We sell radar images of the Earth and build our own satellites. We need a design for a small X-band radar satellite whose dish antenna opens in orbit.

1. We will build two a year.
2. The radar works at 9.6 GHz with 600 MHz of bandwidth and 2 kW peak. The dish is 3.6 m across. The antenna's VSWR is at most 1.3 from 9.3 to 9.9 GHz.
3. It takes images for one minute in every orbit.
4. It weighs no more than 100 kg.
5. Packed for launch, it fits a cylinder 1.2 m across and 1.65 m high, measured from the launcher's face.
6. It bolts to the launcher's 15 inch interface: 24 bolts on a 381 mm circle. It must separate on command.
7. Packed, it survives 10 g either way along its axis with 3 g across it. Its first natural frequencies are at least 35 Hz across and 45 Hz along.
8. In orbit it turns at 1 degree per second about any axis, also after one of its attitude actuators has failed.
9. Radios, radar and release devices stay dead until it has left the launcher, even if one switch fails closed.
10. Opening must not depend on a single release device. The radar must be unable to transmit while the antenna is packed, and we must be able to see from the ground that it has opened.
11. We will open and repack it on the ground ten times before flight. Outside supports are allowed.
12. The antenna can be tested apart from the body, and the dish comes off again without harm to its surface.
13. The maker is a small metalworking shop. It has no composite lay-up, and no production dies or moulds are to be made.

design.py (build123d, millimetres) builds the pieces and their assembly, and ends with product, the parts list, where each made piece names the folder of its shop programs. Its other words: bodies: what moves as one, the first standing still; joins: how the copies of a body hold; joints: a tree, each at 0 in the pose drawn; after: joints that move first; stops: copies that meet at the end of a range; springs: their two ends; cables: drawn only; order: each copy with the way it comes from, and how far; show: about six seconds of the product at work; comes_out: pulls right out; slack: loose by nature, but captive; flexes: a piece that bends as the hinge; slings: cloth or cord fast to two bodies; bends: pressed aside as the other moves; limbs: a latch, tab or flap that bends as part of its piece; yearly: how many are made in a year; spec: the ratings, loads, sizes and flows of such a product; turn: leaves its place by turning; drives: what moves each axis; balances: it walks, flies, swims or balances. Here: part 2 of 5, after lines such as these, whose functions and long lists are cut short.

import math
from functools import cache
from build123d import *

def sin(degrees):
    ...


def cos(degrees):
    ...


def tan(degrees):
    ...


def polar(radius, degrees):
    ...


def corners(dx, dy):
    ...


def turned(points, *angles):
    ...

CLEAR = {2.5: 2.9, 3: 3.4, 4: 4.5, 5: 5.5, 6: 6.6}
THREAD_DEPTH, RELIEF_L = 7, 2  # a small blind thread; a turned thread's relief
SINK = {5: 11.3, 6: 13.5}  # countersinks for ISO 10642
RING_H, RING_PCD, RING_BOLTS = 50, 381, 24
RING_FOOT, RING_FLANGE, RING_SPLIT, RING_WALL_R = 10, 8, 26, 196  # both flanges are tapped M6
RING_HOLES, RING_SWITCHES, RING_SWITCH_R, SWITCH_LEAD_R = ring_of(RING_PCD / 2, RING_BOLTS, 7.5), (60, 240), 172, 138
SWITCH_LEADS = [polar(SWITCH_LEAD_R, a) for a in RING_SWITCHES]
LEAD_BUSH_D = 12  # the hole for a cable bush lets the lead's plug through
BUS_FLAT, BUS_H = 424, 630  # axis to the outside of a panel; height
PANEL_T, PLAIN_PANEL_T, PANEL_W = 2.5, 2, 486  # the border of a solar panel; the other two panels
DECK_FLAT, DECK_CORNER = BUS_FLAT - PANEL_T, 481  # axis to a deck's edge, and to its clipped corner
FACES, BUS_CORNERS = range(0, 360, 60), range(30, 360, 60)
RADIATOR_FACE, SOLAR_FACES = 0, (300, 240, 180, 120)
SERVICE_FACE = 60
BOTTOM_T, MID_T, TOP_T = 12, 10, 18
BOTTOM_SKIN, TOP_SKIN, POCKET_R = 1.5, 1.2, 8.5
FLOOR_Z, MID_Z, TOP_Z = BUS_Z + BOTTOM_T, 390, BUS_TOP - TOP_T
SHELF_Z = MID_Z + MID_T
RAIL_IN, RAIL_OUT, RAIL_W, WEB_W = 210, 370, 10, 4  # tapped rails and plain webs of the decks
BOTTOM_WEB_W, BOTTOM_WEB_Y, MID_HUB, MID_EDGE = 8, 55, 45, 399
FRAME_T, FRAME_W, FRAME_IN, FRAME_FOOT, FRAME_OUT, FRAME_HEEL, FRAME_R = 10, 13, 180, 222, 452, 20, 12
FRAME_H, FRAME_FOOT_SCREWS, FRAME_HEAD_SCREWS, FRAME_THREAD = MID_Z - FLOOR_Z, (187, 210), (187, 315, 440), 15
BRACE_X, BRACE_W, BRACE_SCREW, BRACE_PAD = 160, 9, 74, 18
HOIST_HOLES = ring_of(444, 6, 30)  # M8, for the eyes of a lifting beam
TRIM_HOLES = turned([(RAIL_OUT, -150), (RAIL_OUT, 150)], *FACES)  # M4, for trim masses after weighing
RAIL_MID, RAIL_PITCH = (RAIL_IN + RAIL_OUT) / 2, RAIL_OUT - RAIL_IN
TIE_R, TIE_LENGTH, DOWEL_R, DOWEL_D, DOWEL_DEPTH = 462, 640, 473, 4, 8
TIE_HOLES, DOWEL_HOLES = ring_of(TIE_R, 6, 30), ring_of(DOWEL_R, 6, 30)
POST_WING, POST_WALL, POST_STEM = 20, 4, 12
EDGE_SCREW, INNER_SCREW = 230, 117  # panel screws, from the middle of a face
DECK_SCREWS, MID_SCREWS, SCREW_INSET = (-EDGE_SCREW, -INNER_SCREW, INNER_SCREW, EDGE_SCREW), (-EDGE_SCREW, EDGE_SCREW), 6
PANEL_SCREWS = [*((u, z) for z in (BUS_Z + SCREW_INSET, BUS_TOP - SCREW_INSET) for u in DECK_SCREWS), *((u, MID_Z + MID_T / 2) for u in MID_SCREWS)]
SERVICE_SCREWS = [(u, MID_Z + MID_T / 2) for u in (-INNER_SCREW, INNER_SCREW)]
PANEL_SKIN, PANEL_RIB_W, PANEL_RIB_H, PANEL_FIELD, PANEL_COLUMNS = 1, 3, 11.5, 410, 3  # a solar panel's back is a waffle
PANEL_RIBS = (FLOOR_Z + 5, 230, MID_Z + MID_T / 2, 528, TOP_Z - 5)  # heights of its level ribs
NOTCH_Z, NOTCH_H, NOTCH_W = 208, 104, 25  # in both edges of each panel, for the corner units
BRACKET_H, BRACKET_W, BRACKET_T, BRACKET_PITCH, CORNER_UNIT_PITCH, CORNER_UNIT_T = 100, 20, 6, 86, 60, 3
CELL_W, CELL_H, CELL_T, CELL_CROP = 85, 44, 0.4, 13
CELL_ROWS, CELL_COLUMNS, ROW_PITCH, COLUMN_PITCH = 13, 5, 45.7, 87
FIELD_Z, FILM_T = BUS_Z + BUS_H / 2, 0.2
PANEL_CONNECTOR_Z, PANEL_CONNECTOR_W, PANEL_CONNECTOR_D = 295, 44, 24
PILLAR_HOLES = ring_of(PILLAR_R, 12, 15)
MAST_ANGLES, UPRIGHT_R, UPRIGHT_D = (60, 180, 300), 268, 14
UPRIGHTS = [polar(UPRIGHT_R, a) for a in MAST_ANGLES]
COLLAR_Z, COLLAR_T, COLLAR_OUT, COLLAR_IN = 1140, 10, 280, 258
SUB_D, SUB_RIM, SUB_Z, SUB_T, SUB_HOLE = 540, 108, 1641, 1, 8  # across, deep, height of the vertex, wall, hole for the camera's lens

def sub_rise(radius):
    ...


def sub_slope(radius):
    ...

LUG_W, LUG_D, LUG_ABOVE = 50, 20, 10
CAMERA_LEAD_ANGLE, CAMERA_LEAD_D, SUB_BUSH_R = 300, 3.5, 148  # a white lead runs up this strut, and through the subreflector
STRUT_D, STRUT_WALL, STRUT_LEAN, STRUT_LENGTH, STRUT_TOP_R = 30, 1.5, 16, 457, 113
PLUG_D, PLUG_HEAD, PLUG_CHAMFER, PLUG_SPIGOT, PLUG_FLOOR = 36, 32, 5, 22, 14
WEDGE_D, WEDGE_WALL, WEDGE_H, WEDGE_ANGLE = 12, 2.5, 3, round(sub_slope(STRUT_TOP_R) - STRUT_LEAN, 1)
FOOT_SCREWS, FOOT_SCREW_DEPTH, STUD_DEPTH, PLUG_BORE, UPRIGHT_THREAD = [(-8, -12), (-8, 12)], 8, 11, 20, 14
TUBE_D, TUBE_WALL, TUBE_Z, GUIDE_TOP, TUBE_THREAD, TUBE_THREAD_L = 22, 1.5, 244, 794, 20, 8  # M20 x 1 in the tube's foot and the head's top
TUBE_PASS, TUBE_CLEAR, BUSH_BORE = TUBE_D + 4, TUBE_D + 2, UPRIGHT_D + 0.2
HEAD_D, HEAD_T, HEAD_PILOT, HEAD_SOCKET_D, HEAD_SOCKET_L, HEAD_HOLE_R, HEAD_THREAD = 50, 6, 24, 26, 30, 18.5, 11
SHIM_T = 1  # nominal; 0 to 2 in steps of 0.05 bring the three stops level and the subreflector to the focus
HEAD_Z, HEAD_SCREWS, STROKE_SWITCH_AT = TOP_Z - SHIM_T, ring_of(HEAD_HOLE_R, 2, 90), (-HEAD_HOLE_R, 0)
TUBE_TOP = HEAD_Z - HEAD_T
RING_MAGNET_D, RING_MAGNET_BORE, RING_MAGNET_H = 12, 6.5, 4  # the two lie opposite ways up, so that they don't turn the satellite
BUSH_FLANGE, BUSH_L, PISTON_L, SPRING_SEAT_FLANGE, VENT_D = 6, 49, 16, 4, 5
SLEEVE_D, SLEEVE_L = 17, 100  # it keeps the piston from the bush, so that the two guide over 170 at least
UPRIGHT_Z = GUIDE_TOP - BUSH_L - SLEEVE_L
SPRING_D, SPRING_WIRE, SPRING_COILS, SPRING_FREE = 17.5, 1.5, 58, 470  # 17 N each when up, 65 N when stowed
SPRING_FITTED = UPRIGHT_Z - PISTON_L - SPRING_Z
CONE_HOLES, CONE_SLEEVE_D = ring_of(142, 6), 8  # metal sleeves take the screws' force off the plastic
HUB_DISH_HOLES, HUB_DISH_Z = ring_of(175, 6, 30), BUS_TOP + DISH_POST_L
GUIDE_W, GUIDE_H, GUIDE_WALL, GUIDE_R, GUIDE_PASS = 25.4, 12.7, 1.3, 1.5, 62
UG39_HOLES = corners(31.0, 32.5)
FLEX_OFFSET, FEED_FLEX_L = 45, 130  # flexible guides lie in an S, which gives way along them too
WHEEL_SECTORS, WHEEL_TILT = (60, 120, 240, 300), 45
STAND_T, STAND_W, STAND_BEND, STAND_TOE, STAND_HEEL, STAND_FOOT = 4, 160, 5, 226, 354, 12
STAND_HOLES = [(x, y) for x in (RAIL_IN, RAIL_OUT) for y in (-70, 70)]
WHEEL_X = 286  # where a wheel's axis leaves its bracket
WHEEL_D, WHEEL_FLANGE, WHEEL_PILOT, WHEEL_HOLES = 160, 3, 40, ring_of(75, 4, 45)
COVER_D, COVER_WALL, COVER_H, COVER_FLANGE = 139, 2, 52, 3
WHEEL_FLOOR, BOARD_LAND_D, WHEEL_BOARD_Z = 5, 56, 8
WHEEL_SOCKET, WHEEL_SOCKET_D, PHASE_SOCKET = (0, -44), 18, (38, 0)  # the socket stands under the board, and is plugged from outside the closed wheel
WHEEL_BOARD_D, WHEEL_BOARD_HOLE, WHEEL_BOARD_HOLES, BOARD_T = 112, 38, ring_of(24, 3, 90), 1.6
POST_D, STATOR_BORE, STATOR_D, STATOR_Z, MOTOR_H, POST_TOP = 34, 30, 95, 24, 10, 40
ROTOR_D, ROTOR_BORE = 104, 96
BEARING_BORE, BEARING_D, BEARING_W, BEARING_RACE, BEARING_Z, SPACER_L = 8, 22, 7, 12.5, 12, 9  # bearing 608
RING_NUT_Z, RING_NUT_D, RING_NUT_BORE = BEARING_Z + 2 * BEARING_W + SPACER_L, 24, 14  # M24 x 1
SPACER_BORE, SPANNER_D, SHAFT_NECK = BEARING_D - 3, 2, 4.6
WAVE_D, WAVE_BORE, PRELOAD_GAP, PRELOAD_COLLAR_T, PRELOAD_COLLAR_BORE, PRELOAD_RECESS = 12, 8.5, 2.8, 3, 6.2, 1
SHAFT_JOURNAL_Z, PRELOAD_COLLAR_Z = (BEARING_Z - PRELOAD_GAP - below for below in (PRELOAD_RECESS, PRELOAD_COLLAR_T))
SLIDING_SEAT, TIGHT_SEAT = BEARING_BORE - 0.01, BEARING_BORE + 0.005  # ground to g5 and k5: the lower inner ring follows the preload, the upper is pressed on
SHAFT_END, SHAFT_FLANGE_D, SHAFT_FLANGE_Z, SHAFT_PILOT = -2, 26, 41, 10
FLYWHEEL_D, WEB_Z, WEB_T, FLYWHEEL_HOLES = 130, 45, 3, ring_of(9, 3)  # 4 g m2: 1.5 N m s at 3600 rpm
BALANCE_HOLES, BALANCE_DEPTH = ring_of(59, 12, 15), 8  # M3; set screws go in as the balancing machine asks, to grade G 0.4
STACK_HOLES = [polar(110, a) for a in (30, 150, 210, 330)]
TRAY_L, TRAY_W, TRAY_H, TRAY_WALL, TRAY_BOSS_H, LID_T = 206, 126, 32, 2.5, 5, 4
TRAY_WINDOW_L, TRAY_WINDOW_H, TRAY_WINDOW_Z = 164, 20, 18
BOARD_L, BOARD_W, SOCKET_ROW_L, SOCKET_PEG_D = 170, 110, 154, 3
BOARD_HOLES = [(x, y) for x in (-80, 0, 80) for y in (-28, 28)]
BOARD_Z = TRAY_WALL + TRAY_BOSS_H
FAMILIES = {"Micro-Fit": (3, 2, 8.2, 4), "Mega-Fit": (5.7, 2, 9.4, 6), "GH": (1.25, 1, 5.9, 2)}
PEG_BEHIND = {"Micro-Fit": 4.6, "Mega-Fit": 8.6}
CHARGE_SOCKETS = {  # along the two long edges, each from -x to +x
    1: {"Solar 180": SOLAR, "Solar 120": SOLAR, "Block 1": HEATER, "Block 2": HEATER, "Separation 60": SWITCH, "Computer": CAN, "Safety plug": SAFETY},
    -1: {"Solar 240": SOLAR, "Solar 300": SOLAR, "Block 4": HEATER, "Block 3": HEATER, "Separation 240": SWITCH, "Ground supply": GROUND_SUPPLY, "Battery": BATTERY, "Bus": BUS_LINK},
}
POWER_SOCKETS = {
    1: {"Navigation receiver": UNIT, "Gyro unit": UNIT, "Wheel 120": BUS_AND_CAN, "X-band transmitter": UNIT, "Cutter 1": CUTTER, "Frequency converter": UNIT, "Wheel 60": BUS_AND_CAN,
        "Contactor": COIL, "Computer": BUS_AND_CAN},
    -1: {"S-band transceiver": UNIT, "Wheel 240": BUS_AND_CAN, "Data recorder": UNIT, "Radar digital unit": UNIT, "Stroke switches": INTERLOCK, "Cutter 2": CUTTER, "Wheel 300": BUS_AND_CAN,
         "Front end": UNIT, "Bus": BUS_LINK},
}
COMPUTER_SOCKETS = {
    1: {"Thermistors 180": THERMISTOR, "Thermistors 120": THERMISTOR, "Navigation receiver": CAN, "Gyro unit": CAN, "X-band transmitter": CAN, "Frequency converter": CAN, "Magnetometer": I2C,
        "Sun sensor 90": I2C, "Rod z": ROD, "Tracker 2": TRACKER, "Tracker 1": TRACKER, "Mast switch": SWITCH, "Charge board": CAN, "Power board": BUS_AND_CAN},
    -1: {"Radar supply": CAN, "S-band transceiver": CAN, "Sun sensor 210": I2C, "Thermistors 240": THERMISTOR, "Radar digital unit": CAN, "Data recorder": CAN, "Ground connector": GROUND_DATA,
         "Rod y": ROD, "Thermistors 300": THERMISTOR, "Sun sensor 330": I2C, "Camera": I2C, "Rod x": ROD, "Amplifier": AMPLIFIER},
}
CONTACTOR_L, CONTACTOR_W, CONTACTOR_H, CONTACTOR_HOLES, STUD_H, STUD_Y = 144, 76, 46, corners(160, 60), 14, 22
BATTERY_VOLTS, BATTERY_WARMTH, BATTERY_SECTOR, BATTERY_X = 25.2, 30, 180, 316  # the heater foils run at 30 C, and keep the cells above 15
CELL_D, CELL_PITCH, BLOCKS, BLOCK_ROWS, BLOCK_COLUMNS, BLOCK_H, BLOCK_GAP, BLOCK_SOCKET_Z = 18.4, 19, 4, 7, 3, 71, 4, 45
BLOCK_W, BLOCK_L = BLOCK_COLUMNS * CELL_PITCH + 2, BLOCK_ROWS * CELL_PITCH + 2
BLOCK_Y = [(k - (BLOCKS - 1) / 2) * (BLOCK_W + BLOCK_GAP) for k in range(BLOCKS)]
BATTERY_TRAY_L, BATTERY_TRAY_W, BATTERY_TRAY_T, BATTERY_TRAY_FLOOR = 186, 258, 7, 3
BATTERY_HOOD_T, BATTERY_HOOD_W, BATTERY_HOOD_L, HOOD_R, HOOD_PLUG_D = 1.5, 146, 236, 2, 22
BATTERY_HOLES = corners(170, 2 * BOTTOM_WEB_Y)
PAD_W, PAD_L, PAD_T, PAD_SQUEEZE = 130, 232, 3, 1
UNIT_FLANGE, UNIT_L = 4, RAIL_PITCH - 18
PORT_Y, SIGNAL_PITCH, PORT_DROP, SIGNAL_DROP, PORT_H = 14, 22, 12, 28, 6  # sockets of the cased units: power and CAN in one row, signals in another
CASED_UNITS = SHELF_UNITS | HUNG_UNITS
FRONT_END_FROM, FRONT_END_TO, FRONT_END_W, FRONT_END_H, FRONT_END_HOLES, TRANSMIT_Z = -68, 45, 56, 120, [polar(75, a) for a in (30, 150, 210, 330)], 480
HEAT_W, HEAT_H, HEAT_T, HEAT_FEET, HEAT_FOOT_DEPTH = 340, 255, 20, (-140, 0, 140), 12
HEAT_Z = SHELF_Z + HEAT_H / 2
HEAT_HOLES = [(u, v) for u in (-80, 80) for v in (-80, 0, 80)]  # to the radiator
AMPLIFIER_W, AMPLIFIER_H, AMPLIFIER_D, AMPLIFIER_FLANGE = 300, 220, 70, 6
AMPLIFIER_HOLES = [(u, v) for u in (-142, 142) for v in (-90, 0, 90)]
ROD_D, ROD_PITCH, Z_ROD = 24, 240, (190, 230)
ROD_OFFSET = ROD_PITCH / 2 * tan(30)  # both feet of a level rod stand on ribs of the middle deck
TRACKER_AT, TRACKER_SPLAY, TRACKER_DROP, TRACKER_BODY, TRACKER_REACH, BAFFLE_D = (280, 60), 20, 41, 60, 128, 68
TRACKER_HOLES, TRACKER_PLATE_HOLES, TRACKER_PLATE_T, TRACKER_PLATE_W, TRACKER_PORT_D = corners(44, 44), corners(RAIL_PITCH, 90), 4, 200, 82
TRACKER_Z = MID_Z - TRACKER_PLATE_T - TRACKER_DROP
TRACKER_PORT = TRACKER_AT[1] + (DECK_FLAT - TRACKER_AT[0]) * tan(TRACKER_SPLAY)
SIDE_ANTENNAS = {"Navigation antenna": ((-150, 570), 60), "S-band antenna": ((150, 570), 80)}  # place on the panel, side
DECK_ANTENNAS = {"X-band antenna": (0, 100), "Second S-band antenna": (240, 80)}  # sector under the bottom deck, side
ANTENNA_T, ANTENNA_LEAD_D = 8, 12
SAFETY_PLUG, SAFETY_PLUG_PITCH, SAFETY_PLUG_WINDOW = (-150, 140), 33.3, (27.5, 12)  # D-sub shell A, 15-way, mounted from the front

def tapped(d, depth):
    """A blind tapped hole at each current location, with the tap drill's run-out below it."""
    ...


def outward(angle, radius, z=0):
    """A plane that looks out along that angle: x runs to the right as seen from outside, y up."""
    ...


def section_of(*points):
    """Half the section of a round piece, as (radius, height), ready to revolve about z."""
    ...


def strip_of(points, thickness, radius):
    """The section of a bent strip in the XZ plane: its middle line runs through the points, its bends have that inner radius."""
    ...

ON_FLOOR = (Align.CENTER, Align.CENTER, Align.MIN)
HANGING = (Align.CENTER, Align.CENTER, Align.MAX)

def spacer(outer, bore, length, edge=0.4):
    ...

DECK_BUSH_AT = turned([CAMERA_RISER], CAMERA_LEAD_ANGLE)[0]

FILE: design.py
@cache
def make_strut_plug():
    spigot, top = STRUT_D / 2 - STRUT_WALL - 0.05, PLUG_HEAD + PLUG_SPIGOT
    with BuildPart() as plug:
        revolve(section_of((0, 0), (PLUG_D / 2 - PLUG_CHAMFER, 0), (PLUG_D / 2, PLUG_CHAMFER), (PLUG_D / 2, PLUG_HEAD), (spigot, PLUG_HEAD), (spigot, top - 1), (spigot - 0.5, top), (0, top)), Axis.Z)
        with Locations((0, 0, top)):
            Hole(PLUG_BORE / 2, top - PLUG_FLOOR)
        Hole(6 / 2)
    return plug.part


@cache
def make_strut_wedge():
    """One on each side of the subreflector's wall squares it to the strut and to the screw's head."""
    with BuildPart() as wedge:
        Cylinder(WEDGE_D / 2, 2 * WEDGE_H, align=ON_FLOOR)
        Hole(WEDGE_D / 2 - WEDGE_WALL)
        split(bisect_by=Plane(Pos(0, 0, WEDGE_H) * Rot(0, -WEDGE_ANGLE, 0)), keep=Keep.BOTTOM)
    return wedge.part


def on_subreflector(angle):
    """The point of the subreflector's face where the strut at that angle meets it; z runs up the strut."""
    return Rot(0, 0, angle) * Pos(STRUT_TOP_R, 0, SUB_Z + sub_rise(STRUT_TOP_R)) * Rot(0, -STRUT_LEAN, 0)


def sub_line(behind=0, steps=27):
    """The subreflector's profile from vertex to rim, so far behind its face."""
    radii = [SUB_D / 2 * k / steps for k in range(steps + 1)]
    return [(r - behind * sin(sub_slope(r)), sub_rise(r) + behind * cos(sub_slope(r))) for r in radii]


SUB_BUSH = Rot(0, 0, CAMERA_LEAD_ANGLE) * Pos(SUB_BUSH_R, 0, sub_rise(SUB_BUSH_R)) * Rot(0, 180 - sub_slope(SUB_BUSH_R), 0)  # z points out of the face


def sub_curve(behind):
    Spline(*sub_line(behind), tangents=((1, 0), polar(1, sub_slope(SUB_D / 2))))


@cache
def make_subreflector():
    """A convex hyperboloid, its vertex at the origin."""
    face, back = sub_line(), sub_line(SUB_T)
    with BuildPart() as cap:
        with BuildSketch(Plane.XZ):
            with BuildLine():
                sub_curve(0)
                sub_curve(SUB_T)
                Line(face[0], back[0])
                Line(face[-1], back[-1])
            make_face()
        revolve(axis=Axis.Z)
        Hole(SUB_HOLE / 2)
        with Locations(*[Pos(0, 0, -SUB_Z) * on_subreflector(a) * Rot(0, 0, 45) for a in MAST_ANGLES]):
            Hole(CLEAR[6] / 2, 3 * SUB_T)
        with Locations(SUB_BUSH * Rot(0, 0, 45)):
            Hole(LEAD_BUSH_D / 2, 3 * SUB_T)
    return cap.part


LUG_R = SUB_D / 2 - LUG_D / 2 - 3


@cache
def make_lifting_lug():
    """Bonded inside the subreflector's rim, for the lines that take the mast's weight on the ground; the origin is level with the rim."""
    bond = sub_line(SUB_T + 0.05)
    with BuildPart() as lug:
        with Locations((0, 0, LUG_ABOVE)):
            Box(LUG_D, LUG_W, 3 * LUG_D, align=HANGING)
        fillet(lug.edges().filter_by(Axis.X).group_by(Axis.Z)[-1], 6)
        with BuildSketch(Plane((-LUG_R, 0, -SUB_RIM), x_dir=(-1, 0, 0), z_dir=(0, 1, 0))):
            with BuildLine():
                sub_curve(SUB_T + 0.05)
                Polyline(bond[-1], (bond[-1][0], 2 * SUB_RIM), (0, 2 * SUB_RIM), bond[0])
            make_face()
        revolve(axis=Axis((-LUG_R, 0, 0), (0, 0, 1)), mode=Mode.INTERSECT)
        with Locations(outward(0, 0, LUG_ABOVE / 2)):
            Hole(4 / 2)
    return lug.part


UPRIGHT_L = COLLAR_Z - UPRIGHT_Z


@cache
def make_upright():
    with BuildPart() as rod:
        Cylinder(UPRIGHT_D / 2, UPRIGHT_L, align=ON_FLOOR)
        with Locations((0, 0, UPRIGHT_L), Rot(180, 0, 0)):
            tapped(6, UPRIGHT_THREAD)
    return rod.part


TUBE_L = TUBE_TOP - TUBE_Z
TUBE_BORE = TUBE_D - 2 * TUBE_WALL
TUBE_NECK = TUBE_BORE - 0.6


@cache
def make_guide_tube():
    with BuildPart() as tube:
        Cylinder(TUBE_D / 2, TUBE_L, align=ON_FLOOR)
        Hole(TUBE_BORE / 2)
        with Locations(Rot(180, 0, 0)):
            Hole(TUBE_THREAD / 2, TUBE_THREAD_L + 2)
    return tube.part


HEAD_L = GUIDE_TOP - HEAD_Z


@cache
def make_guide_head():
    """Its pilot and flange seat in the top deck; the origin is the flange's face. The tube is bonded against the floor of its socket, on a mandrel through both bores."""
    socket, pilot, foot, deck = TUBE_D / 2 + 0.025, HEAD_PILOT / 2 - 0.04, -HEAD_T - HEAD_SOCKET_L, SHIM_T + TOP_T
    with BuildPart() as head:
        revolve(section_of((0, -HEAD_T), (socket, -HEAD_T), (socket, foot + 0.5), (socket + 0.5, foot), (HEAD_SOCKET_D / 2, foot), (HEAD_SOCKET_D / 2, -HEAD_T), (HEAD_D / 2, -HEAD_T), (HEAD_D / 2, 0),
                           (pilot, 0), (pilot, deck - 1), (TUBE_D / 2, deck), (TUBE_D / 2, HEAD_L), (0, HEAD_L)), Axis.Z)
        Hole(TUBE_BORE / 2)
        with Locations((0, 0, HEAD_L)):
            Hole(TUBE_THREAD / 2, TUBE_THREAD_L + 2)
        for holes, d in ((HEAD_SCREWS, CLEAR[4]), ([STROKE_SWITCH_AT], 6)):
            with Locations(*holes):
                Hole(d / 2)
    return head.part


@cache
def make_focus_shim():
    """Slotted, so that it is changed from the side with the head's two screws loosened."""
    with BuildPart() as shim:
        with BuildSketch():
            RectangleRounded(HEAD_D, HEAD_D, 2)
            for (x, y), width in (((0, 0), HEAD_PILOT + 0.5), *((p, CLEAR[4]) for p in HEAD_SCREWS)):
                with Locations((x + HEAD_D / 2, y)):
                    SlotCenterToCenter(HEAD_D, width, mode=Mode.SUBTRACT)
        extrude(amount=SHIM_T)
    return shim.part


@cache
def make_guide_bush():
    """Screws into the top of a guide head; the origin is under its flange. Its lower end meets the stop sleeve."""
    thread, nose = TUBE_THREAD / 2, TUBE_NECK / 2
    with BuildPart() as bush:
        revolve(section_of((0, -BUSH_L), (nose - 0.5, -BUSH_L), (nose, -BUSH_L + 0.5), (nose, -TUBE_THREAD_L), (thread, -TUBE_THREAD_L + 0.8), (thread, -RELIEF_L), (nose, -RELIEF_L), (nose, 0),
                           (TUBE_D / 2, 0), (TUBE_D / 2, BUSH_FLANGE - 0.5), (TUBE_D / 2 - 0.5, BUSH_FLANGE), (0, BUSH_FLANGE)), Axis.Z)
        Hole(BUSH_BORE / 2)
    return bush.part


@cache
def make_piston():
    """The upright closes a recess for a ring magnet."""
    with BuildPart() as piston:
        add(spacer(TUBE_BORE - 0.4, CLEAR[6], PISTON_L, 0.5))
        with Locations((0, 0, PISTON_L)):
            Hole((RING_MAGNET_D + 0.1) / 2, RING_MAGNET_H + 0.2)
    return piston.part


@cache
def make_stop_sleeve():
    """Bonded on an upright, above its piston."""
    with BuildPart() as sleeve:
        Cylinder(SLEEVE_D / 2, SLEEVE_L, align=ON_FLOOR)
        Hole(BUSH_BORE / 2)
    return sleeve.part


@cache
def make_spring_seat():
    """Closes the foot of a guide tube, and vents it."""
    thread, neck, top = TUBE_THREAD / 2, TUBE_NECK / 2, SPRING_SEAT_FLANGE + TUBE_THREAD_L
    with BuildPart() as seat:
        revolve(section_of((0, 0), (TUBE_D / 2, 0), (TUBE_D / 2, SPRING_SEAT_FLANGE), (neck, SPRING_SEAT_FLANGE), (neck, SPRING_SEAT_FLANGE + RELIEF_L), (thread, SPRING_SEAT_FLANGE + RELIEF_L),
                           (thread, top - 0.8), (neck, top), (0, top)), Axis.Z)
        Hole(VENT_D / 2)
    return seat.part


@cache
def make_lift_spring():
    with BuildPart() as spring:
        Cylinder(SPRING_D / 2, SPRING_FITTED, align=ON_FLOOR)
        Hole(SPRING_D / 2 - SPRING_WIRE)
    return spring.part


# ================================================================ Bus


def deck_outline():
    with BuildSketch() as outline:
        RegularPolygon(DECK_FLAT, 6, major_radius=False, rotation=30)
        RegularPolygon(DECK_CORNER, 6, major_radius=False, mode=Mode.INTERSECT)
    return outline.sketch


def deck_pockets(inner, outer, rails, webs, bosses=(), land=None):
    """The pockets of one sector: what is left between the corner ribs, the rails (x, width), the webs (from x, to x, y, width) and the bosses (x, radius)."""
    rib = RAIL_W / 2 / cos(30)
    with BuildSketch() as sector:
        Polygon((inner, rib - inner * tan(30)), (outer, rib - outer * tan(30)), (outer, outer * tan(30) - rib), (inner, inner * tan(30) - rib), align=None)
        Rectangle(2 * DECK_FLAT, 2 * (EDGE_SCREW - 20), mode=Mode.INTERSECT)  # the corners stay solid for posts and screws
        for x, width in rails:
            with Locations((x, 0)):
                Rectangle(width, PANEL_W, mode=Mode.SUBTRACT)
        for x0, x1, y, width in webs:
            with Locations(((x0 + x1) / 2, y)):
                Rectangle(x1 - x0, width, mode=Mode.SUBTRACT)
        for x, radius in bosses:
            with Locations((x, 0)):
                Circle(radius, mode=Mode.SUBTRACT)
        if land:
            add(land, mode=Mode.SUBTRACT)
        fillet(sector.vertices(), POCKET_R)
    return sector.sketch


def six_times(sector, z=0):
    with BuildSketch(Plane.XY.offset(z)) as pockets:
        with PolarLocations(0, len(FACES)):
            add(sector)
    return pockets.sketch


def edge_holes(z, places):
    """The tapped holes of the panel screws in a deck's six edges."""
    return [outward(a, DECK_FLAT, z).location * Pos(u, 0) for a in FACES for u in places]


def unit_holes(name):
    return corners(RAIL_PITCH, CASED_UNITS[name][2] - 20)


def antenna_holes(side):
    return corners(side - 16, side - 16)


def in_sector(holes, sector, x, y=0):
    return turned([(x + u, y + v) for u, v in holes], sector)


ROD_HOLES = [(-ROD_PITCH / 2, 0), (ROD_PITCH / 2, 0)]
X_ROD_HOLES, Y_ROD_HOLES = [(u, -ROD_OFFSET) for u, _ in ROD_HOLES], [(-ROD_OFFSET, u) for u, _ in ROD_HOLES]
HEAT_FOOT_HOLES = [(DECK_FLAT - HEAT_T / 2, y) for y in HEAT_FEET]
BRACE_HOLES = turned([(BRACE_X, -BRACE_SCREW), (BRACE_X, BRACE_SCREW)], *FACES)
CORE_FOOT_HOLES, CORE_HEAD_HOLES = ([*turned([(r, 0) for r in radii], *BUS_CORNERS), *BRACE_HOLES] for radii in (FRAME_FOOT_SCREWS, FRAME_HEAD_SCREWS))
DECK_ANTENNA_LEADS = [polar(RAIL_MID, sector) for sector, _ in DECK_ANTENNAS.values()]
DECK_ANTENNA_HOLES = [p for sector, side in DECK_ANTENNAS.values() for p in in_sector(antenna_holes(side), sector, RAIL_MID)]
BOTTOM_THREADS = [*turned(STAND_HOLES, *WHEEL_SECTORS), *in_sector(BATTERY_HOLES, BATTERY_SECTOR, BATTERY_X)]
MID_THREADS = [*(p for name, (sector, y, *_) in CASED_UNITS.items() for p in in_sector(unit_holes(name), sector, RAIL_MID, y)),
               *in_sector(TRACKER_PLATE_HOLES, SERVICE_FACE, RAIL_MID), *FRONT_END_HOLES, *TRIM_HOLES]
MID_EDGE_HOLES = [*edge_holes(MID_T / 2, MID_SCREWS), *(outward(SERVICE_FACE, DECK_FLAT, MID_T / 2).location * Pos(u, 0) for u, _ in SERVICE_SCREWS)]


def bottom_pockets():
    """A solid land takes the separation ring's bolts and the feet of the core."""
    with BuildSketch() as inside:
        Circle(RING_PCD / 2 - 10)
        RegularPolygon(BRACE_X + 6, 6, major_radius=False, mode=Mode.INTERSECT)
    with BuildSketch() as land:
        with Locations((RAIL_IN, 0)):
            Rectangle(RAIL_IN, PANEL_W, align=(Align.MAX, Align.CENTER))
        add(inside.sketch, mode=Mode.SUBTRACT)
    webs = [(RAIL_IN, DECK_FLAT, y, BOTTOM_WEB_W) for y in (-BOTTOM_WEB_Y, BOTTOM_WEB_Y)]
    return deck_pockets(40, DECK_FLAT - RAIL_W, [(RAIL_IN, RAIL_W), (RAIL_OUT, RAIL_W)], webs, land=land.sketch)

@cache
def make_bottom_deck():
    """Pocketed from above."""
    pockets = six_times(bottom_pockets(), BOTTOM_SKIN)
    with BuildPart() as deck:
        extrude(deck_outline(), amount=BOTTOM_T)
        extrude(pockets, amount=BOTTOM_T, dir=(0, 0, 1), mode=Mode.SUBTRACT)
        for holes, d in ((RING_HOLES, CLEAR[6]), (TIE_HOLES, 6), (STACK_HOLES, 5), (BOTTOM_THREADS, 4), (SWITCH_LEADS, LEAD_BUSH_D), (DECK_ANTENNA_LEADS, ANTENNA_LEAD_D), (DECK_ANTENNA_HOLES, CLEAR[3])):
            with Locations(*holes):
                Hole(d / 2)
        with Locations(*[Pos(*p) * Rot(180, 0, 0) for p in CORE_FOOT_HOLES]):
            CounterSinkHole(CLEAR[5] / 2, SINK[5] / 2, counter_sink_angle=90)
        with Locations(*[(*p, BOTTOM_T) for p in DOWEL_HOLES]):
            Hole(DOWEL_D / 2, DOWEL_DEPTH + 1)
        with Locations(*edge_holes(SCREW_INSET, DECK_SCREWS)):
            tapped(4, THREAD_DEPTH)
    return deck.part


def in_edges(foot, head):
    """The mouths of the threads in the lower and the upper edge of a frame or brace."""
    return [*(Pos(x, 0, FRAME_T / 2) * Rot(90, 0, 0) for x in foot), *(Pos(x, FRAME_H, FRAME_T / 2) * Rot(-90, 0, 0) for x in head)]


FRAME_THREADS = in_edges(FRAME_FOOT_SCREWS, FRAME_HEAD_SCREWS)
BRACE_THREADS = in_edges((-BRACE_SCREW, BRACE_SCREW), (-BRACE_SCREW, BRACE_SCREW))


@cache
def make_shear_frame():
    """Brings the load of a corner and of the middle deck down to the separation ring; x is measured from the satellite's axis, y is up."""
    with BuildPart() as frame:
        with BuildSketch():
            Polygon((FRAME_IN, 0), (FRAME_FOOT, 0), (FRAME_FOOT, FRAME_HEEL), (FRAME_OUT, FRAME_H - FRAME_HEEL), (FRAME_OUT, FRAME_H), (FRAME_IN, FRAME_H), align=None)
        extrude(amount=FRAME_T)
        rise = (FRAME_H - 2 * FRAME_HEEL) / (FRAME_OUT - FRAME_FOOT)
        left, top, heel = FRAME_IN + FRAME_W, FRAME_H - FRAME_W, FRAME_HEEL + FRAME_W * math.hypot(1, rise)
        with BuildSketch() as window:
            Polygon((left, heel + (left - FRAME_FOOT) * rise), (FRAME_FOOT + (top - heel) / rise, top), (left, top), align=None)
            fillet(window.vertices(), FRAME_R)
        extrude(amount=FRAME_T, mode=Mode.SUBTRACT)
        with Locations(*FRAME_THREADS):
            tapped(5, FRAME_THREAD)
    return frame.part


@cache
def make_core_brace():
    """A cross between two frames, y up; the harness passes above, below and beside its middle."""
    reach = FRAME_H - 2 * BRACE_PAD
    with BuildPart() as brace:
        with BuildSketch(Plane.XY.shift_origin((0, FRAME_H / 2))):
            for side in (1, -1):
                SlotCenterToCenter(math.hypot(2 * BRACE_SCREW, reach), BRACE_W, rotation=side * math.degrees(math.atan2(reach, 2 * BRACE_SCREW)))
            with Locations(*corners(2 * BRACE_SCREW, FRAME_H - BRACE_PAD - 6)):
                RectangleRounded(BRACE_PAD, BRACE_PAD + 6, 2)
        extrude(amount=FRAME_T)
        with Locations(*BRACE_THREADS):
            tapped(5, FRAME_THREAD)
    return brace.part


@cache
def make_middle_deck():
    """An open grid on the core: units stand on it and hang under it, and the harness passes through."""
    rails = [(BRACE_X, RAIL_W + 2), (RAIL_IN, RAIL_W + 2), (RAIL_OUT, RAIL_W + 2)]
    openings = six_times(deck_pockets(MID_HUB, MID_EDGE, rails, [(0, RAIL_OUT, 0, RAIL_W)], [(UPRIGHT_R, 22)]))
    with BuildPart() as deck:
        extrude(deck_outline(), amount=MID_T)
        extrude(openings, amount=MID_T, dir=(0, 0, 1), mode=Mode.SUBTRACT)
        with BuildSketch():  # room for the ribs of the solar panels
            with Locations(*[Rot(0, 0, a) * Pos(DECK_FLAT, 0) for a in SOLAR_FACES]):
                RectangleRounded(2 * (PANEL_RIB_H + 1), PANEL_FIELD + 4, 3)
        extrude(amount=MID_T, mode=Mode.SUBTRACT)
        for holes, d in ((TIE_HOLES, CLEAR[6]), (DOWEL_HOLES, DOWEL_D), (MID_THREADS, 4), (X_ROD_HOLES + Y_ROD_HOLES, CLEAR[4]), (HEAT_FOOT_HOLES + CORE_HEAD_HOLES, CLEAR[5]), (UPRIGHTS, TUBE_PASS)):
            with Locations(*holes):
                Hole(d / 2)
        with Locations(*MID_EDGE_HOLES):
            tapped(4, THREAD_DEPTH)
    return deck.part


HEAD_THREADS = turned([(UPRIGHT_R + x, y) for x, y in HEAD_SCREWS], *MAST_ANGLES)


def top_pockets(guide):
    """A sector that has one of the mast's guides keeps a land for its head."""
    cone_rail, hub_rail = CONE_HOLES[0][0], PILLAR_HOLES[0][0]
    webs = [(cone_rail, hub_rail, 0, WEB_W), *((hub_rail, DECK_FLAT, y, WEB_W) for y in (-65, 65)), *[(UPRIGHT_R - HEAD_D / 2, hub_rail, 0, HEAD_D)] * guide]
    return deck_pockets(45, DECK_FLAT - RAIL_W, [(cone_rail, RAIL_W), (hub_rail, RAIL_W)], webs)


@cache
def make_top_deck():
    """Pocketed from below. It is the base of the whole antenna, which can be tested on it away from the bus."""
    sectors = [Rot(0, 0, a) * top_pockets(a in MAST_ANGLES) for a in FACES]
    with BuildPart() as deck:
        extrude(deck_outline(), amount=TOP_T)
        for pockets in sectors:
            extrude(pockets, amount=TOP_T - TOP_SKIN, dir=(0, 0, 1), mode=Mode.SUBTRACT)
        Hole(GUIDE_PASS / 2)
        for holes, d in ((UPRIGHTS, HEAD_PILOT), (TIE_HOLES, CLEAR[6]), (PILLAR_HOLES, CLEAR[5]), (CONE_HOLES, 5), (HUB_DISH_HOLES, 4), (HOIST_HOLES, 8), ([DECK_BUSH_AT], LEAD_BUSH_D)):
            with Locations(*holes):
                Hole(d / 2)
        with Locations(*[Pos(*p) * Rot(180, 0, 0) for p in DOWEL_HOLES]):
            Hole(DOWEL_D / 2, DOWEL_DEPTH + 1)
        with Locations(*[Pos(*p) * Rot(180, 0, 0) for p in HEAD_THREADS]):
            tapped(4, HEAD_THREAD)
        with Locations(*edge_holes(TOP_T - SCREW_INSET, DECK_SCREWS)):
            tapped(4, THREAD_DEPTH)
    return deck.part


def post_outline():
    """The corner posts' profile about the tie rod, x outward: two wings behind the panels' edges, and a stem."""
    ridge, facet = DECK_FLAT / cos(30) - TIE_R, DECK_CORNER - TIE_R
    wing = (ridge - POST_WING * sin(30), POST_WING * cos(30))
    back = (wing[0] - POST_WALL * cos(30), wing[1] - POST_WALL * sin(30))
    half = [(facet, (ridge - facet) / tan(30)), wing, back, (back[0], POST_STEM / 2), (-POST_STEM / 2 + 2, POST_STEM / 2), (-POST_STEM / 2, POST_STEM / 2 - 2)]
    return [*half, *((x, -y) for x, y in half[::-1])]


def post_dowels(length):
    return [Pos(DOWEL_R - TIE_R, 0, length), Pos(DOWEL_R - TIE_R, 0) * Rot(180, 0, 0)]


def corner_post(length, threads=()):
    """Milled from bar; the tie rod lies in a groove that is open toward the satellite's axis."""
    with BuildPart() as post:
        with BuildSketch():
            Polygon(*post_outline(), align=None)
            with Locations((CLEAR[6] / 2, 0)):
                Rectangle(2 * POST_STEM, CLEAR[6], align=(Align.MAX, Align.CENTER), mode=Mode.SUBTRACT)
        extrude(amount=length)
        with Locations(*post_dowels(length)):
            Hole(DOWEL_D / 2, DOWEL_DEPTH + 1)
        if threads:
            with Locations(*threads):
                tapped(3, THREAD_DEPTH)
    return post.part


LOWER_POST_L, UPPER_POST_L = MID_Z - FLOOR_Z, TOP_Z - SHELF_Z
BRACKET_THREADS = [outward(0, DECK_CORNER - TIE_R, NOTCH_Z - FLOOR_Z + side * BRACKET_PITCH / 2).location for side in (-1, 1)]


@cache
def make_lower_post():
    return corner_post(LOWER_POST_L, BRACKET_THREADS)


@cache
def make_upper_post():
    return corner_post(UPPER_POST_L)


def panel_outline(screw_hole=CLEAR[4]):
    """A side panel seen from outside; y is the height above the floor."""
    with BuildSketch() as outline:
        with Locations((0, FIELD_Z)):
            RectangleRounded(PANEL_W, BUS_H, 2)
        with Locations((-PANEL_W / 2, NOTCH_Z), (PANEL_W / 2, NOTCH_Z)):
            RectangleRounded(2 * NOTCH_W, NOTCH_H, 4.5, mode=Mode.SUBTRACT)
        with Locations(*PANEL_SCREWS):
            Circle(screw_hole / 2, mode=Mode.SUBTRACT)
    return outline.sketch


def panel_field():
    with BuildSketch() as field:
        with Locations((0, (PANEL_RIBS[0] + PANEL_RIBS[-1]) / 2)):
            RectangleRounded(PANEL_FIELD, PANEL_RIBS[-1] - PANEL_RIBS[0] + PANEL_RIB_W, POCKET_R + PANEL_RIB_W)
    return field.sketch


def panel_pockets():
    pitch = (PANEL_FIELD - PANEL_RIB_W) / PANEL_COLUMNS
    with BuildSketch() as pockets:
        for low, high in zip(PANEL_RIBS, PANEL_RIBS[1:]):
            with Locations((0, (low + high) / 2)):
                with GridLocations(pitch, 0, PANEL_COLUMNS, 1):
                    RectangleRounded(pitch - PANEL_RIB_W, high - low - PANEL_RIB_W, POCKET_R)
    return pockets.sketch


@cache
def make_solar_panel():
    with BuildPart() as panel:
        extrude(panel_outline(), amount=PANEL_T)
        extrude(panel_field(), amount=PANEL_RIB_H, dir=(0, 0, -1))
        extrude(Pos(0, 0, PANEL_T - PANEL_SKIN) * panel_pockets(), amount=PANEL_T + PANEL_RIB_H, dir=(0, 0, -1), mode=Mode.SUBTRACT)
    return panel.part


@cache
def make_insulating_film():
    with BuildPart() as film:
        extrude(panel_outline(9), amount=FILM_T)
    return film.part


@cache
def make_radiator_panel():
    with BuildPart() as panel:
        extrude(panel_outline(), amount=PLAIN_PANEL_T)
        with Locations(*[(u, HEAT_Z + v) for u, v in HEAT_HOLES]):
            Hole(CLEAR[4] / 2)
    return panel.part


SIDE_ANTENNA_HOLES = [(u + x, z + y) for (u, z), side in SIDE_ANTENNAS.values() for x, y in antenna_holes(side)]
Z_ROD_HOLES = [(Z_ROD[0], Z_ROD[1] + x) for x, _ in ROD_HOLES]
SAFETY_PLUG_HOLES = [(SAFETY_PLUG[0] + side * SAFETY_PLUG_PITCH / 2, SAFETY_PLUG[1]) for side in (-1, 1)]


@cache
def make_service_panel():
    """Ports of the star trackers, small antennas and the safety plug."""
    with BuildPart() as panel:
        extrude(panel_outline(), amount=PLAIN_PANEL_T)
        with Locations((-TRACKER_PORT, TRACKER_Z), (TRACKER_PORT, TRACKER_Z)):
            Hole(TRACKER_PORT_D / 2)
        with Locations(*[place for place, _ in SIDE_ANTENNAS.values()]):
            Hole(ANTENNA_LEAD_D / 2)
        with Locations(*SIDE_ANTENNA_HOLES):
            Hole(CLEAR[3] / 2)
        with Locations(*SAFETY_PLUG_HOLES):
            Hole(3.2 / 2)
        with Locations(*Z_ROD_HOLES, *SERVICE_SCREWS):
            Hole(CLEAR[4] / 2)
        with BuildSketch():
            with Locations(SAFETY_PLUG):
                RectangleRounded(*SAFETY_PLUG_WINDOW, 2)
        extrude(amount=PLAIN_PANEL_T, mode=Mode.SUBTRACT)
    return panel.part


CORNER_UNIT_HOLES = [(0, -CORNER_UNIT_PITCH / 2), (0, CORNER_UNIT_PITCH / 2)]
BRACKET_HOLES = [(0, -BRACKET_PITCH / 2), (0, BRACKET_PITCH / 2)]


@cache
def make_corner_bracket():
    with BuildPart() as bracket:
        with BuildSketch():
            RectangleRounded(BRACKET_W, BRACKET_H, 3)
            with Locations(*BRACKET_HOLES):
                Circle(CLEAR[3] / 2, mode=Mode.SUBTRACT)
            with Locations(*CORNER_UNIT_HOLES):
                Circle(3 / 2, mode=Mode.SUBTRACT)
        extrude(amount=BRACKET_T)
    return bracket.part


HEAT_FOOT_THREADS = [Pos(u, -HEAT_H / 2, HEAT_T / 2) * Rot(90, 0, 0) for u in HEAT_FEET]


@cache
def make_heat_plate():
    """Stores the amplifier's heat during a pass and gives it to the radiator afterwards."""
    with BuildPart() as plate:
        Box(HEAT_W, HEAT_H, HEAT_T, align=ON_FLOOR)
        with Locations(*AMPLIFIER_HOLES):
            Hole(5 / 2)
        with Locations(*HEAT_HOLES):
            Hole(4 / 2)
        with Locations(*HEAT_FOOT_THREADS):
            tapped(5, HEAT_FOOT_DEPTH)
    return plate.part


TRACKERS = [Pos(TRACKER_AT[0], side * TRACKER_AT[1]) * Rot(0, 0, side * TRACKER_SPLAY) for side in (-1, 1)]


@cache
def make_tracker_plate():
    """One stiff plate keeps the two star trackers aligned."""
    with BuildPart() as plate:
        with BuildSketch():
            RectangleRounded(RAIL_PITCH + 18, TRACKER_PLATE_W, 10)
            with Locations(*TRACKER_PLATE_HOLES):
                Circle(CLEAR[4] / 2, mode=Mode.SUBTRACT)
            with Locations((UPRIGHT_R - RAIL_MID, 0)):
                Circle(TUBE_PASS / 2, mode=Mode.SUBTRACT)
            with Locations(*[Pos(-RAIL_MID, 0) * tracker * Pos(*p) for tracker in TRACKERS for p in TRACKER_HOLES]):
                Circle(CLEAR[4] / 2, mode=Mode.SUBTRACT)
        extrude(amount=TRACKER_PLATE_T)
    return plate.part


# ================================================================ Charge unit, power unit, computer and battery


def tray_window():
    with BuildSketch() as window:
        RectangleRounded(TRAY_WINDOW_L, TRAY_WINDOW_H, 4.5)
    return window.sketch


@cache
def make_tray():
    """Holds one board. Plugs reach its sockets through a window in each long wall."""
    with BuildPart() as tray:
        with BuildSketch():
            RectangleRounded(TRAY_L, TRAY_W, 8)
        extrude(amount=TRAY_H)
        with BuildSketch(Plane.XY.offset(TRAY_WALL)) as room:
            Rectangle(TRAY_L - 2 * TRAY_WALL, TRAY_W - 2 * TRAY_WALL)
            with Locations(*corners(TRAY_L, TRAY_W)):
                RectangleRounded(28, 28, 2, mode=Mode.SUBTRACT)
            fillet([v for v in room.vertices() if abs(v.X) > TRAY_L / 2 - 3 or abs(v.Y) > TRAY_W / 2 - 3], 6.5)
        extrude(amount=TRAY_H, mode=Mode.SUBTRACT)
        with Locations(*BOARD_HOLES):
            Cylinder(3.5, BOARD_Z, align=ON_FLOOR)
            Hole(3 / 2)
        with Locations(*STACK_HOLES):
            Hole(CLEAR[5] / 2)
        with BuildSketch(Plane.XZ):
            with Locations((0, TRAY_WINDOW_Z)):
                add(tray_window())
        extrude(amount=TRAY_W, both=True, mode=Mode.SUBTRACT)
    return tray.part


@cache
def make_tray_lid():
    """It carries the contactor."""
    with BuildPart() as lid:
        with BuildSketch():
            RectangleRounded(TRAY_L, TRAY_W, 8)
            with Locations(*STACK_HOLES):
                Circle(CLEAR[5] / 2, mode=Mode.SUBTRACT)
            with Locations(*CONTACTOR_HOLES):
                Circle(4 / 2, mode=Mode.SUBTRACT)
        extrude(amount=LID_T)
    return lid.part


def pin_span(kind):
    pitch, rows, *_ = FAMILIES[kind[0]]
    return pitch * (kind[1] // rows - 1)


def socket_at(sockets, name):
    """Where the mouth of a socket lies on its board, and its kind; the gaps in a row are even."""
    side = 1 if name in sockets[1] else -1
    widths, k = [pin_span(kind) + FAMILIES[kind[0]][2] for kind in sockets[side].values()], list(sockets[side]).index(name)
    gap = (SOCKET_ROW_L - sum(widths)) / (len(widths) - 1)
    return round(sum(widths[:k]) + k * gap + (widths[k] - SOCKET_ROW_L) / 2, 1), side * BOARD_W / 2, sockets[side][name]


def socket_pegs(x, y, kind):
    """A small socket has one snap peg and a wide one two; a GH socket is soldered flat."""
    reach = 0 if pin_span(kind) <= 6 else pin_span(kind) / 2 - (2.16 if kind[0] == "Micro-Fit" else 0)
    return [(x + u, y - math.copysign(PEG_BEHIND[kind[0]], y)) for u in {-reach, reach}] if kind[0] in PEG_BEHIND else []


def tray_board(sockets):
    with BuildPart() as board:
        with BuildSketch():
            Rectangle(BOARD_L, BOARD_W)
            with Locations(*BOARD_HOLES):
                Circle(3.2 / 2, mode=Mode.SUBTRACT)
        extrude(amount=BOARD_T)
        with Locations(*[peg for row in sockets.values() for name in row for peg in socket_pegs(*socket_at(sockets, name))]):
            Hole(SOCKET_PEG_D / 2)
    return board.part


@cache
def make_charge_board():
    return tray_board(CHARGE_SOCKETS)


@cache
def make_power_board():
    return tray_board(POWER_SOCKETS)


@cache
def make_computer_board():
    return tray_board(COMPUTER_SOCKETS)


@cache
def make_battery_tray():
    """Laminate, which keeps the heaters' warmth from the deck; x points outward."""
    with BuildPart() as tray:
        with BuildSketch():
            RectangleRounded(BATTERY_TRAY_L, BATTERY_TRAY_W, 25)
            with Locations(*BATTERY_HOLES):
                Circle(CLEAR[4] / 2, mode=Mode.SUBTRACT)
        extrude(amount=BATTERY_TRAY_T)
        with BuildSketch(Plane.XY.offset(BATTERY_TRAY_FLOOR)):
            with Locations(*[(0, y) for y in BLOCK_Y]):
                RectangleRounded(BLOCK_L + 0.2, BLOCK_W + 0.2, 10)
        extrude(amount=BATTERY_TRAY_T, mode=Mode.SUBTRACT)
    return tray.part


PAD_Z = BATTERY_TRAY_FLOOR + BLOCK_H - PAD_SQUEEZE
HOOD_TOP = PAD_Z + PAD_T - BATTERY_TRAY_T + BATTERY_HOOD_T / 2
HOOD_HALF = [(BATTERY_TRAY_L / 2, BATTERY_HOOD_T / 2), (BATTERY_HOOD_W / 2, BATTERY_HOOD_T / 2), (BATTERY_HOOD_W / 2, HOOD_TOP)]
HOOD_LINE = [*((-x, z) for x, z in HOOD_HALF), *HOOD_HALF[::-1]]
HOOD_PLUG_Z = BATTERY_TRAY_FLOOR + BLOCK_SOCKET_Z - BATTERY_TRAY_T


@cache
def make_battery_hood():
    """Holds the blocks down in their tray; their plugs go through its inner wall."""
    with BuildPart() as hood:
        extrude(strip_of(HOOD_LINE, BATTERY_HOOD_T, HOOD_R), amount=BATTERY_HOOD_L / 2, both=True)
        with Locations(*BATTERY_HOLES):
            Hole(CLEAR[4] / 2)
        with Locations(*[outward(180, BATTERY_HOOD_W / 2, HOOD_PLUG_Z).location * Pos(y, 0) for y in BLOCK_Y]):
            Hole(HOOD_PLUG_D / 2, 2 * BATTERY_HOOD_T)
    return hood.part


@cache
def make_battery_pad():
    """Silicone sponge under the hood, squeezed by a third."""
    with BuildPart() as pad:
        with BuildSketch():
            RectangleRounded(PAD_W, PAD_L, 5)
        extrude(amount=PAD_T)
    return pad.part


# ================================================================ Reaction wheel

STAND_LINE = [(RAIL_IN - STAND_FOOT, STAND_T / 2), (STAND_TOE, STAND_T / 2), (STAND_HEEL, STAND_T / 2 + (STAND_HEEL - STAND_TOE) * tan(WHEEL_TILT)),
              (STAND_HEEL, STAND_T / 2), (RAIL_OUT + STAND_FOOT, STAND_T / 2)]
WHEEL_FACE = Pos(WHEEL_X, 0, STAND_T / 2 + (WHEEL_X - STAND_TOE) * tan(WHEEL_TILT)) * Rot(0, -WHEEL_TILT, 0) * Pos(0, 0, STAND_T / 2)


@cache
def make_wheel_bracket():
    """A bent ramp across two rails; x is measured from the satellite's axis."""
    with BuildPart() as bracket:
        extrude(strip_of(STAND_LINE, STAND_T, STAND_BEND), amount=STAND_W / 2, both=True)
        with Locations(*STAND_HOLES):
            Hole(CLEAR[4] / 2, 2 * STAND_T)
        with Locations(WHEEL_FACE):
            Hole(WHEEL_PILOT / 2 + 0.2, 2 * STAND_T)
            with Locations(*WHEEL_HOLES):
                Hole(4 / 2, STAND_T + 1)
            with Locations(WHEEL_SOCKET):
                Hole(WHEEL_SOCKET_D / 2 + 1, STAND_T + 1)
    return bracket.part


COVER_BORE = COVER_D - 2 * COVER_WALL


@cache
def make_wheel_base():
    """Flange, pilot for the cover, land for the board, and a post with the stator outside and both bearings inside."""
    pilot, seat, bore = COVER_BORE / 2 - 0.03, STATOR_BORE / 2 - 0.02, BEARING_D / 2
    with BuildPart() as base:
        revolve(section_of((bore - 1.5, -2), (WHEEL_PILOT / 2 - 0.5, -2), (WHEEL_PILOT / 2, -1.5), (WHEEL_PILOT / 2, 0), (WHEEL_D / 2, 0), (WHEEL_D / 2, WHEEL_FLANGE), (pilot, WHEEL_FLANGE),
                           (pilot, WHEEL_FLOOR - 0.5), (pilot - 0.5, WHEEL_FLOOR), (BOARD_LAND_D / 2, WHEEL_FLOOR), (BOARD_LAND_D / 2, WHEEL_BOARD_Z), (POST_D / 2, WHEEL_BOARD_Z),
                           (POST_D / 2, STATOR_Z), (seat, STATOR_Z), (seat, POST_TOP - 0.5), (seat - 0.5, POST_TOP), (RING_NUT_D / 2, POST_TOP), (RING_NUT_D / 2, RING_NUT_Z - 2),
                           (bore, RING_NUT_Z - 3), (bore, BEARING_Z), (bore - 1.5, BEARING_Z)), Axis.Z)
        with Locations(*WHEEL_HOLES):
            Hole(CLEAR[4] / 2)
        with Locations(*WHEEL_BOARD_HOLES):
            Hole(2.5 / 2)
        with Locations(WHEEL_SOCKET):
            Hole(WHEEL_SOCKET_D / 2)
    return base.part


@cache
def make_wheel_cover():
    outer, inner = COVER_D / 2, COVER_BORE / 2
    with BuildPart() as cover:
        revolve(section_of((inner + 0.5, 0), (WHEEL_D / 2, 0), (WHEEL_D / 2, COVER_FLANGE), (outer, COVER_FLANGE), (outer, COVER_H - 1.5), (outer - 1.5, COVER_H), (0, COVER_H),
                           (0, COVER_H - COVER_WALL), (inner, COVER_H - COVER_WALL), (inner, 0.5)), Axis.Z)
        with Locations(*WHEEL_HOLES):
            Hole(CLEAR[4] / 2)
    return cover.part


@cache
def make_wheel_shaft(to_grind=0):
    """An M6 end and a shoulder for the preload collar, a seat for each bearing, and a flange with a pilot for the flywheel."""
    sliding, tight, upper = SLIDING_SEAT / 2 + to_grind, TIGHT_SEAT / 2 + to_grind, RING_NUT_Z - BEARING_W
    pilot, flange, neck, start = SHAFT_PILOT / 2 - 0.01, SHAFT_FLANGE_D / 2, SHAFT_NECK / 2, SHAFT_JOURNAL_Z
    with BuildPart() as shaft:
        revolve(section_of((0, SHAFT_END), (neck, SHAFT_END), (3, SHAFT_END + 0.7), (3, start - RELIEF_L), (neck, start - RELIEF_L), (neck, start), (BEARING_BORE / 2 - 0.25, start), (sliding, start + 0.25),
                           (sliding, upper - 1), (tight, upper), (tight, RING_NUT_Z), (6, RING_NUT_Z), (6, SHAFT_FLANGE_Z), (flange, SHAFT_FLANGE_Z), (flange, WEB_Z), (pilot, WEB_Z),
                           (pilot, WEB_Z + WEB_T - 0.5), (pilot - 0.5, WEB_Z + WEB_T), (0, WEB_Z + WEB_T)), Axis.Z)
        with Locations(*FLYWHEEL_HOLES):
            Hole(3 / 2)
    return shaft.part


@cache
def make_preload_collar():
    """Its recess centres it on the shaft's journal, and keeps the wave spring off the thread."""
    with BuildPart() as collar:
        add(spacer(WAVE_D + 1, PRELOAD_COLLAR_BORE, PRELOAD_COLLAR_T, 0.3))
        with Locations((0, 0, PRELOAD_COLLAR_T)):
            Hole((BEARING_BORE + 0.1) / 2, PRELOAD_RECESS)
    return collar.part


@cache
def make_flywheel():
    """A cup; the motor's magnet ring is bonded into its rim against a shoulder."""
    rim, seat, top = FLYWHEEL_D / 2, ROTOR_D / 2 + 0.02, WEB_Z + WEB_T
    with BuildPart() as wheel:
        revolve(section_of((seat + 0.5, STATOR_Z), (rim - 0.5, STATOR_Z), (rim, STATOR_Z + 0.5), (rim, top - 0.5), (rim - 0.5, top), (SHAFT_PILOT / 2, top), (SHAFT_PILOT / 2, WEB_Z),
                           (seat - 2, WEB_Z), (seat - 2, STATOR_Z + MOTOR_H), (seat, STATOR_Z + MOTOR_H), (seat, STATOR_Z + 0.5)), Axis.Z)
        with Locations(*FLYWHEEL_HOLES):
            Hole(CLEAR[3] / 2)
        with Locations(*[(*p, top) for p in BALANCE_HOLES]):
            tapped(3, BALANCE_DEPTH)
    return wheel.part


@cache
def make_bearing_spacer():
    return spacer(BEARING_D - 0.06, SPACER_BORE, SPACER_L, 0.3)

@cache
def make_ring_nut():
    """Clamps the outer rings. It rides on the shaft, and a pin spanner turns it through the holes of the shaft's flange."""
    with BuildPart() as nut:
        add(spacer(RING_NUT_D, RING_NUT_BORE, POST_TOP - RING_NUT_Z, 0.7))
        with Locations(*FLYWHEEL_HOLES):
            Hole(SPANNER_D / 2)
    return nut.part


@cache
def make_wheel_board():
    with BuildPart() as board:
        with BuildSketch():
            Circle(WHEEL_BOARD_D / 2)
            Circle(WHEEL_BOARD_HOLE / 2, mode=Mode.SUBTRACT)
            with Locations(*WHEEL_BOARD_HOLES):
                Circle(2.7 / 2, mode=Mode.SUBTRACT)
        extrude(amount=BOARD_T)
    return board.part


# ================================================================ Bought units, drawn by their outsides


@cache
def make_stator():
    """Eighteen wound teeth on a spoked hub."""
    with BuildPart() as stator:
        with BuildSketch():
            Circle(STATOR_D / 2 - 16)
            with PolarLocations(STATOR_D / 2 - 10, 18):
                Rectangle(20, 8)
            Circle(STATOR_D / 2, mode=Mode.INTERSECT)
            Circle(STATOR_BORE / 2, mode=Mode.SUBTRACT)
            with PolarLocations(23.5, 6):
                Circle(5, mode=Mode.SUBTRACT)
        extrude(amount=MOTOR_H)
    return stator.part


@cache
def make_rotor():
    return spacer(ROTOR_D, ROTOR_BORE, MOTOR_H, 0.5)


@cache
def make_bearing_inner_ring():
    with BuildPart() as ring:
        Cylinder(BEARING_RACE / 2, BEARING_W, align=ON_FLOOR)
        Hole(BEARING_BORE / 2)
    return ring.part


@cache
def make_bearing_outer_ring():
    """With its balls and shields, which stand back from the inner ring's faces."""
    inner, race, outer = BEARING_RACE / 2 + 0.05, BEARING_D / 2 - 1.8, BEARING_D / 2
    with BuildPart() as ring:
        revolve(section_of((inner, 0.3), (race, 0.3), (race, 0), (outer, 0), (outer, BEARING_W), (race, BEARING_W), (race, BEARING_W - 0.3), (inner, BEARING_W - 0.3)), Axis.Z)
    return ring.part


@cache
def make_lower_ring():
    """The half that stays on the launcher, with the latch leaves, the springs and the release motors. It is bolted from the adapter's side."""
    wall = RING_WALL_R
    with BuildPart() as ring:
        revolve(section_of((wall - 26, 0), (wall + 10, 0), (wall + 10, RING_SPLIT + 10), (wall + 5.1, RING_SPLIT + 10), (wall + 5.1, RING_SPLIT), (wall, RING_SPLIT), (wall, RING_FOOT), (wall - 26, RING_FOOT)), Axis.Z)
        with PolarLocations(wall - 17, 6, 30):
            Cylinder(7, RING_H - RING_FLANGE - 4, align=ON_FLOOR)
        with Locations((0, wall - 42)):
            Box(90, 44, 30, align=ON_FLOOR)
        with Locations(*RING_HOLES):
            Hole(6 / 2)
    return ring.part


@cache
def make_upper_ring():
    """The half that flies, with two separation switches."""
    wall, flange = RING_WALL_R, RING_H - RING_FLANGE
    with BuildPart() as ring:
        revolve(section_of((wall, RING_SPLIT), (wall + 5, RING_SPLIT), (wall + 5, RING_H), (wall - 18, RING_H), (wall - 18, flange), (wall, flange)), Axis.Z)
        with Locations(*[Rot(0, 0, a) * Pos(RING_SWITCH_R, 0, RING_H) for a in RING_SWITCHES]):
            Box(20, 24, 14, align=HANGING)
        with Locations(*RING_HOLES):
            Hole(6 / 2)
    return ring.part


@cache
def make_cell_string():
    """Thirteen cells with cropped corners and cover glass, each tied to the next by three interconnects."""
    w, h = CELL_W / 2, CELL_H / 2
    with BuildPart() as string:
        with BuildSketch():
            with GridLocations(0, ROW_PITCH, 1, CELL_ROWS):
                Polygon((-w, -h), (w, -h), (w, h - CELL_CROP), (w - CELL_CROP, h), (CELL_CROP - w, h), (-w, h - CELL_CROP), align=None)
            with GridLocations(22, ROW_PITCH, 3, CELL_ROWS - 1):
                Rectangle(6, 4)
        extrude(amount=CELL_T)
    return string.part


@cache
def make_thermistor():
    with BuildPart() as pad:
        Box(10, 16, 2, align=ON_FLOOR)
    return pad.part


@cache
def make_panel_connector():
    """Gathers the plus and the minus leads of five strings and two thermistors behind one plug, so that the panel comes off whole."""
    with BuildPart() as connector:
        Box(PANEL_CONNECTOR_W, 20, PANEL_CONNECTOR_D, align=HANGING)
    return connector.part


@cache
def make_battery_block():
    """Twenty-one cells between two holders, with the protection circuit and the socket at one end."""
    with BuildPart() as block:
        with BuildSketch(Plane.XY, Plane.XY.offset(BLOCK_H - 8)):
            RectangleRounded(BLOCK_W, BLOCK_L, 10)
        extrude(amount=8)
        with GridLocations(CELL_PITCH, CELL_PITCH, BLOCK_COLUMNS, BLOCK_ROWS):
            Cylinder(CELL_D / 2, BLOCK_H, align=ON_FLOOR)
        with Locations((0, -BLOCK_L / 2, BLOCK_SOCKET_Z)):
            Box(30, 5, 44)
    return block.part


def unit_ports(name):
    """Each socket of a cased unit, in its side toward the axis."""
    *_, height, signals = CASED_UNITS[name]
    rows = {"power": (-PORT_Y, PORT_DROP), "CAN": (PORT_Y, PORT_DROP), **{signal: ((k - (len(signals) - 1) / 2) * SIGNAL_PITCH, SIGNAL_DROP) for k, signal in enumerate(signals)}}
    return {port: outward(180, UNIT_L / 2, height - drop).location * Pos(-y, 0) for port, (y, drop) in rows.items()}


@cache
def make_cased_unit(name):
    """An aluminium case on a flange."""
    _, _, width, height, signals = CASED_UNITS[name]
    ports = unit_ports(name)
    with BuildPart() as unit:
        with BuildSketch():
            RectangleRounded(RAIL_PITCH + 14, width, 4)
            with Locations(*unit_holes(name)):
                Circle(CLEAR[4] / 2, mode=Mode.SUBTRACT)
        extrude(amount=UNIT_FLANGE)
        with BuildSketch():
            RectangleRounded(UNIT_L, width, 4)
        extrude(amount=height)
        with Locations(ports["power"], ports["CAN"]):
            Box(22, 10, PORT_H, align=ON_FLOOR)
        for signal in signals:
            with Locations(ports[signal]):
                Cylinder(4, PORT_H, align=ON_FLOOR)
    return unit.part


def guide_port():
    """The mouth of a WR-90 port and the four threads of its flange, at each current location."""
    Box(GUIDE_W - 2 * GUIDE_WALL, GUIDE_H - 2 * GUIDE_WALL, 20, align=HANGING, mode=Mode.SUBTRACT)
    with Locations(*UG39_HOLES):
        Hole(4 / 2, 9)


FRONT_END_PORTS = [Pos(-FLEX_OFFSET, 0, FRONT_END_H) * Rot(0, 0, -90), outward(0, FRONT_END_TO, TRANSMIT_Z - SHELF_Z).location]
FRONT_END_SOCKETS = {name: outward(angle, FRONT_END_W / 2, FRONT_END_H - PORT_DROP).location * Pos(u, 0) for name, angle, u in (("power", 270, PORT_Y), ("guard", 270, -PORT_Y), ("receive", 90, PORT_Y))}
AMPLIFIER_PORT = Pos(0, TRANSMIT_Z + FLEX_OFFSET - HEAT_Z, AMPLIFIER_D)
AMPLIFIER_SOCKETS = {name: Pos(u, v, AMPLIFIER_D) for name, u, v in (("power", -80, -60), ("control", 80, -60), ("drive", -80, 40), ("gate", 80, 40))}
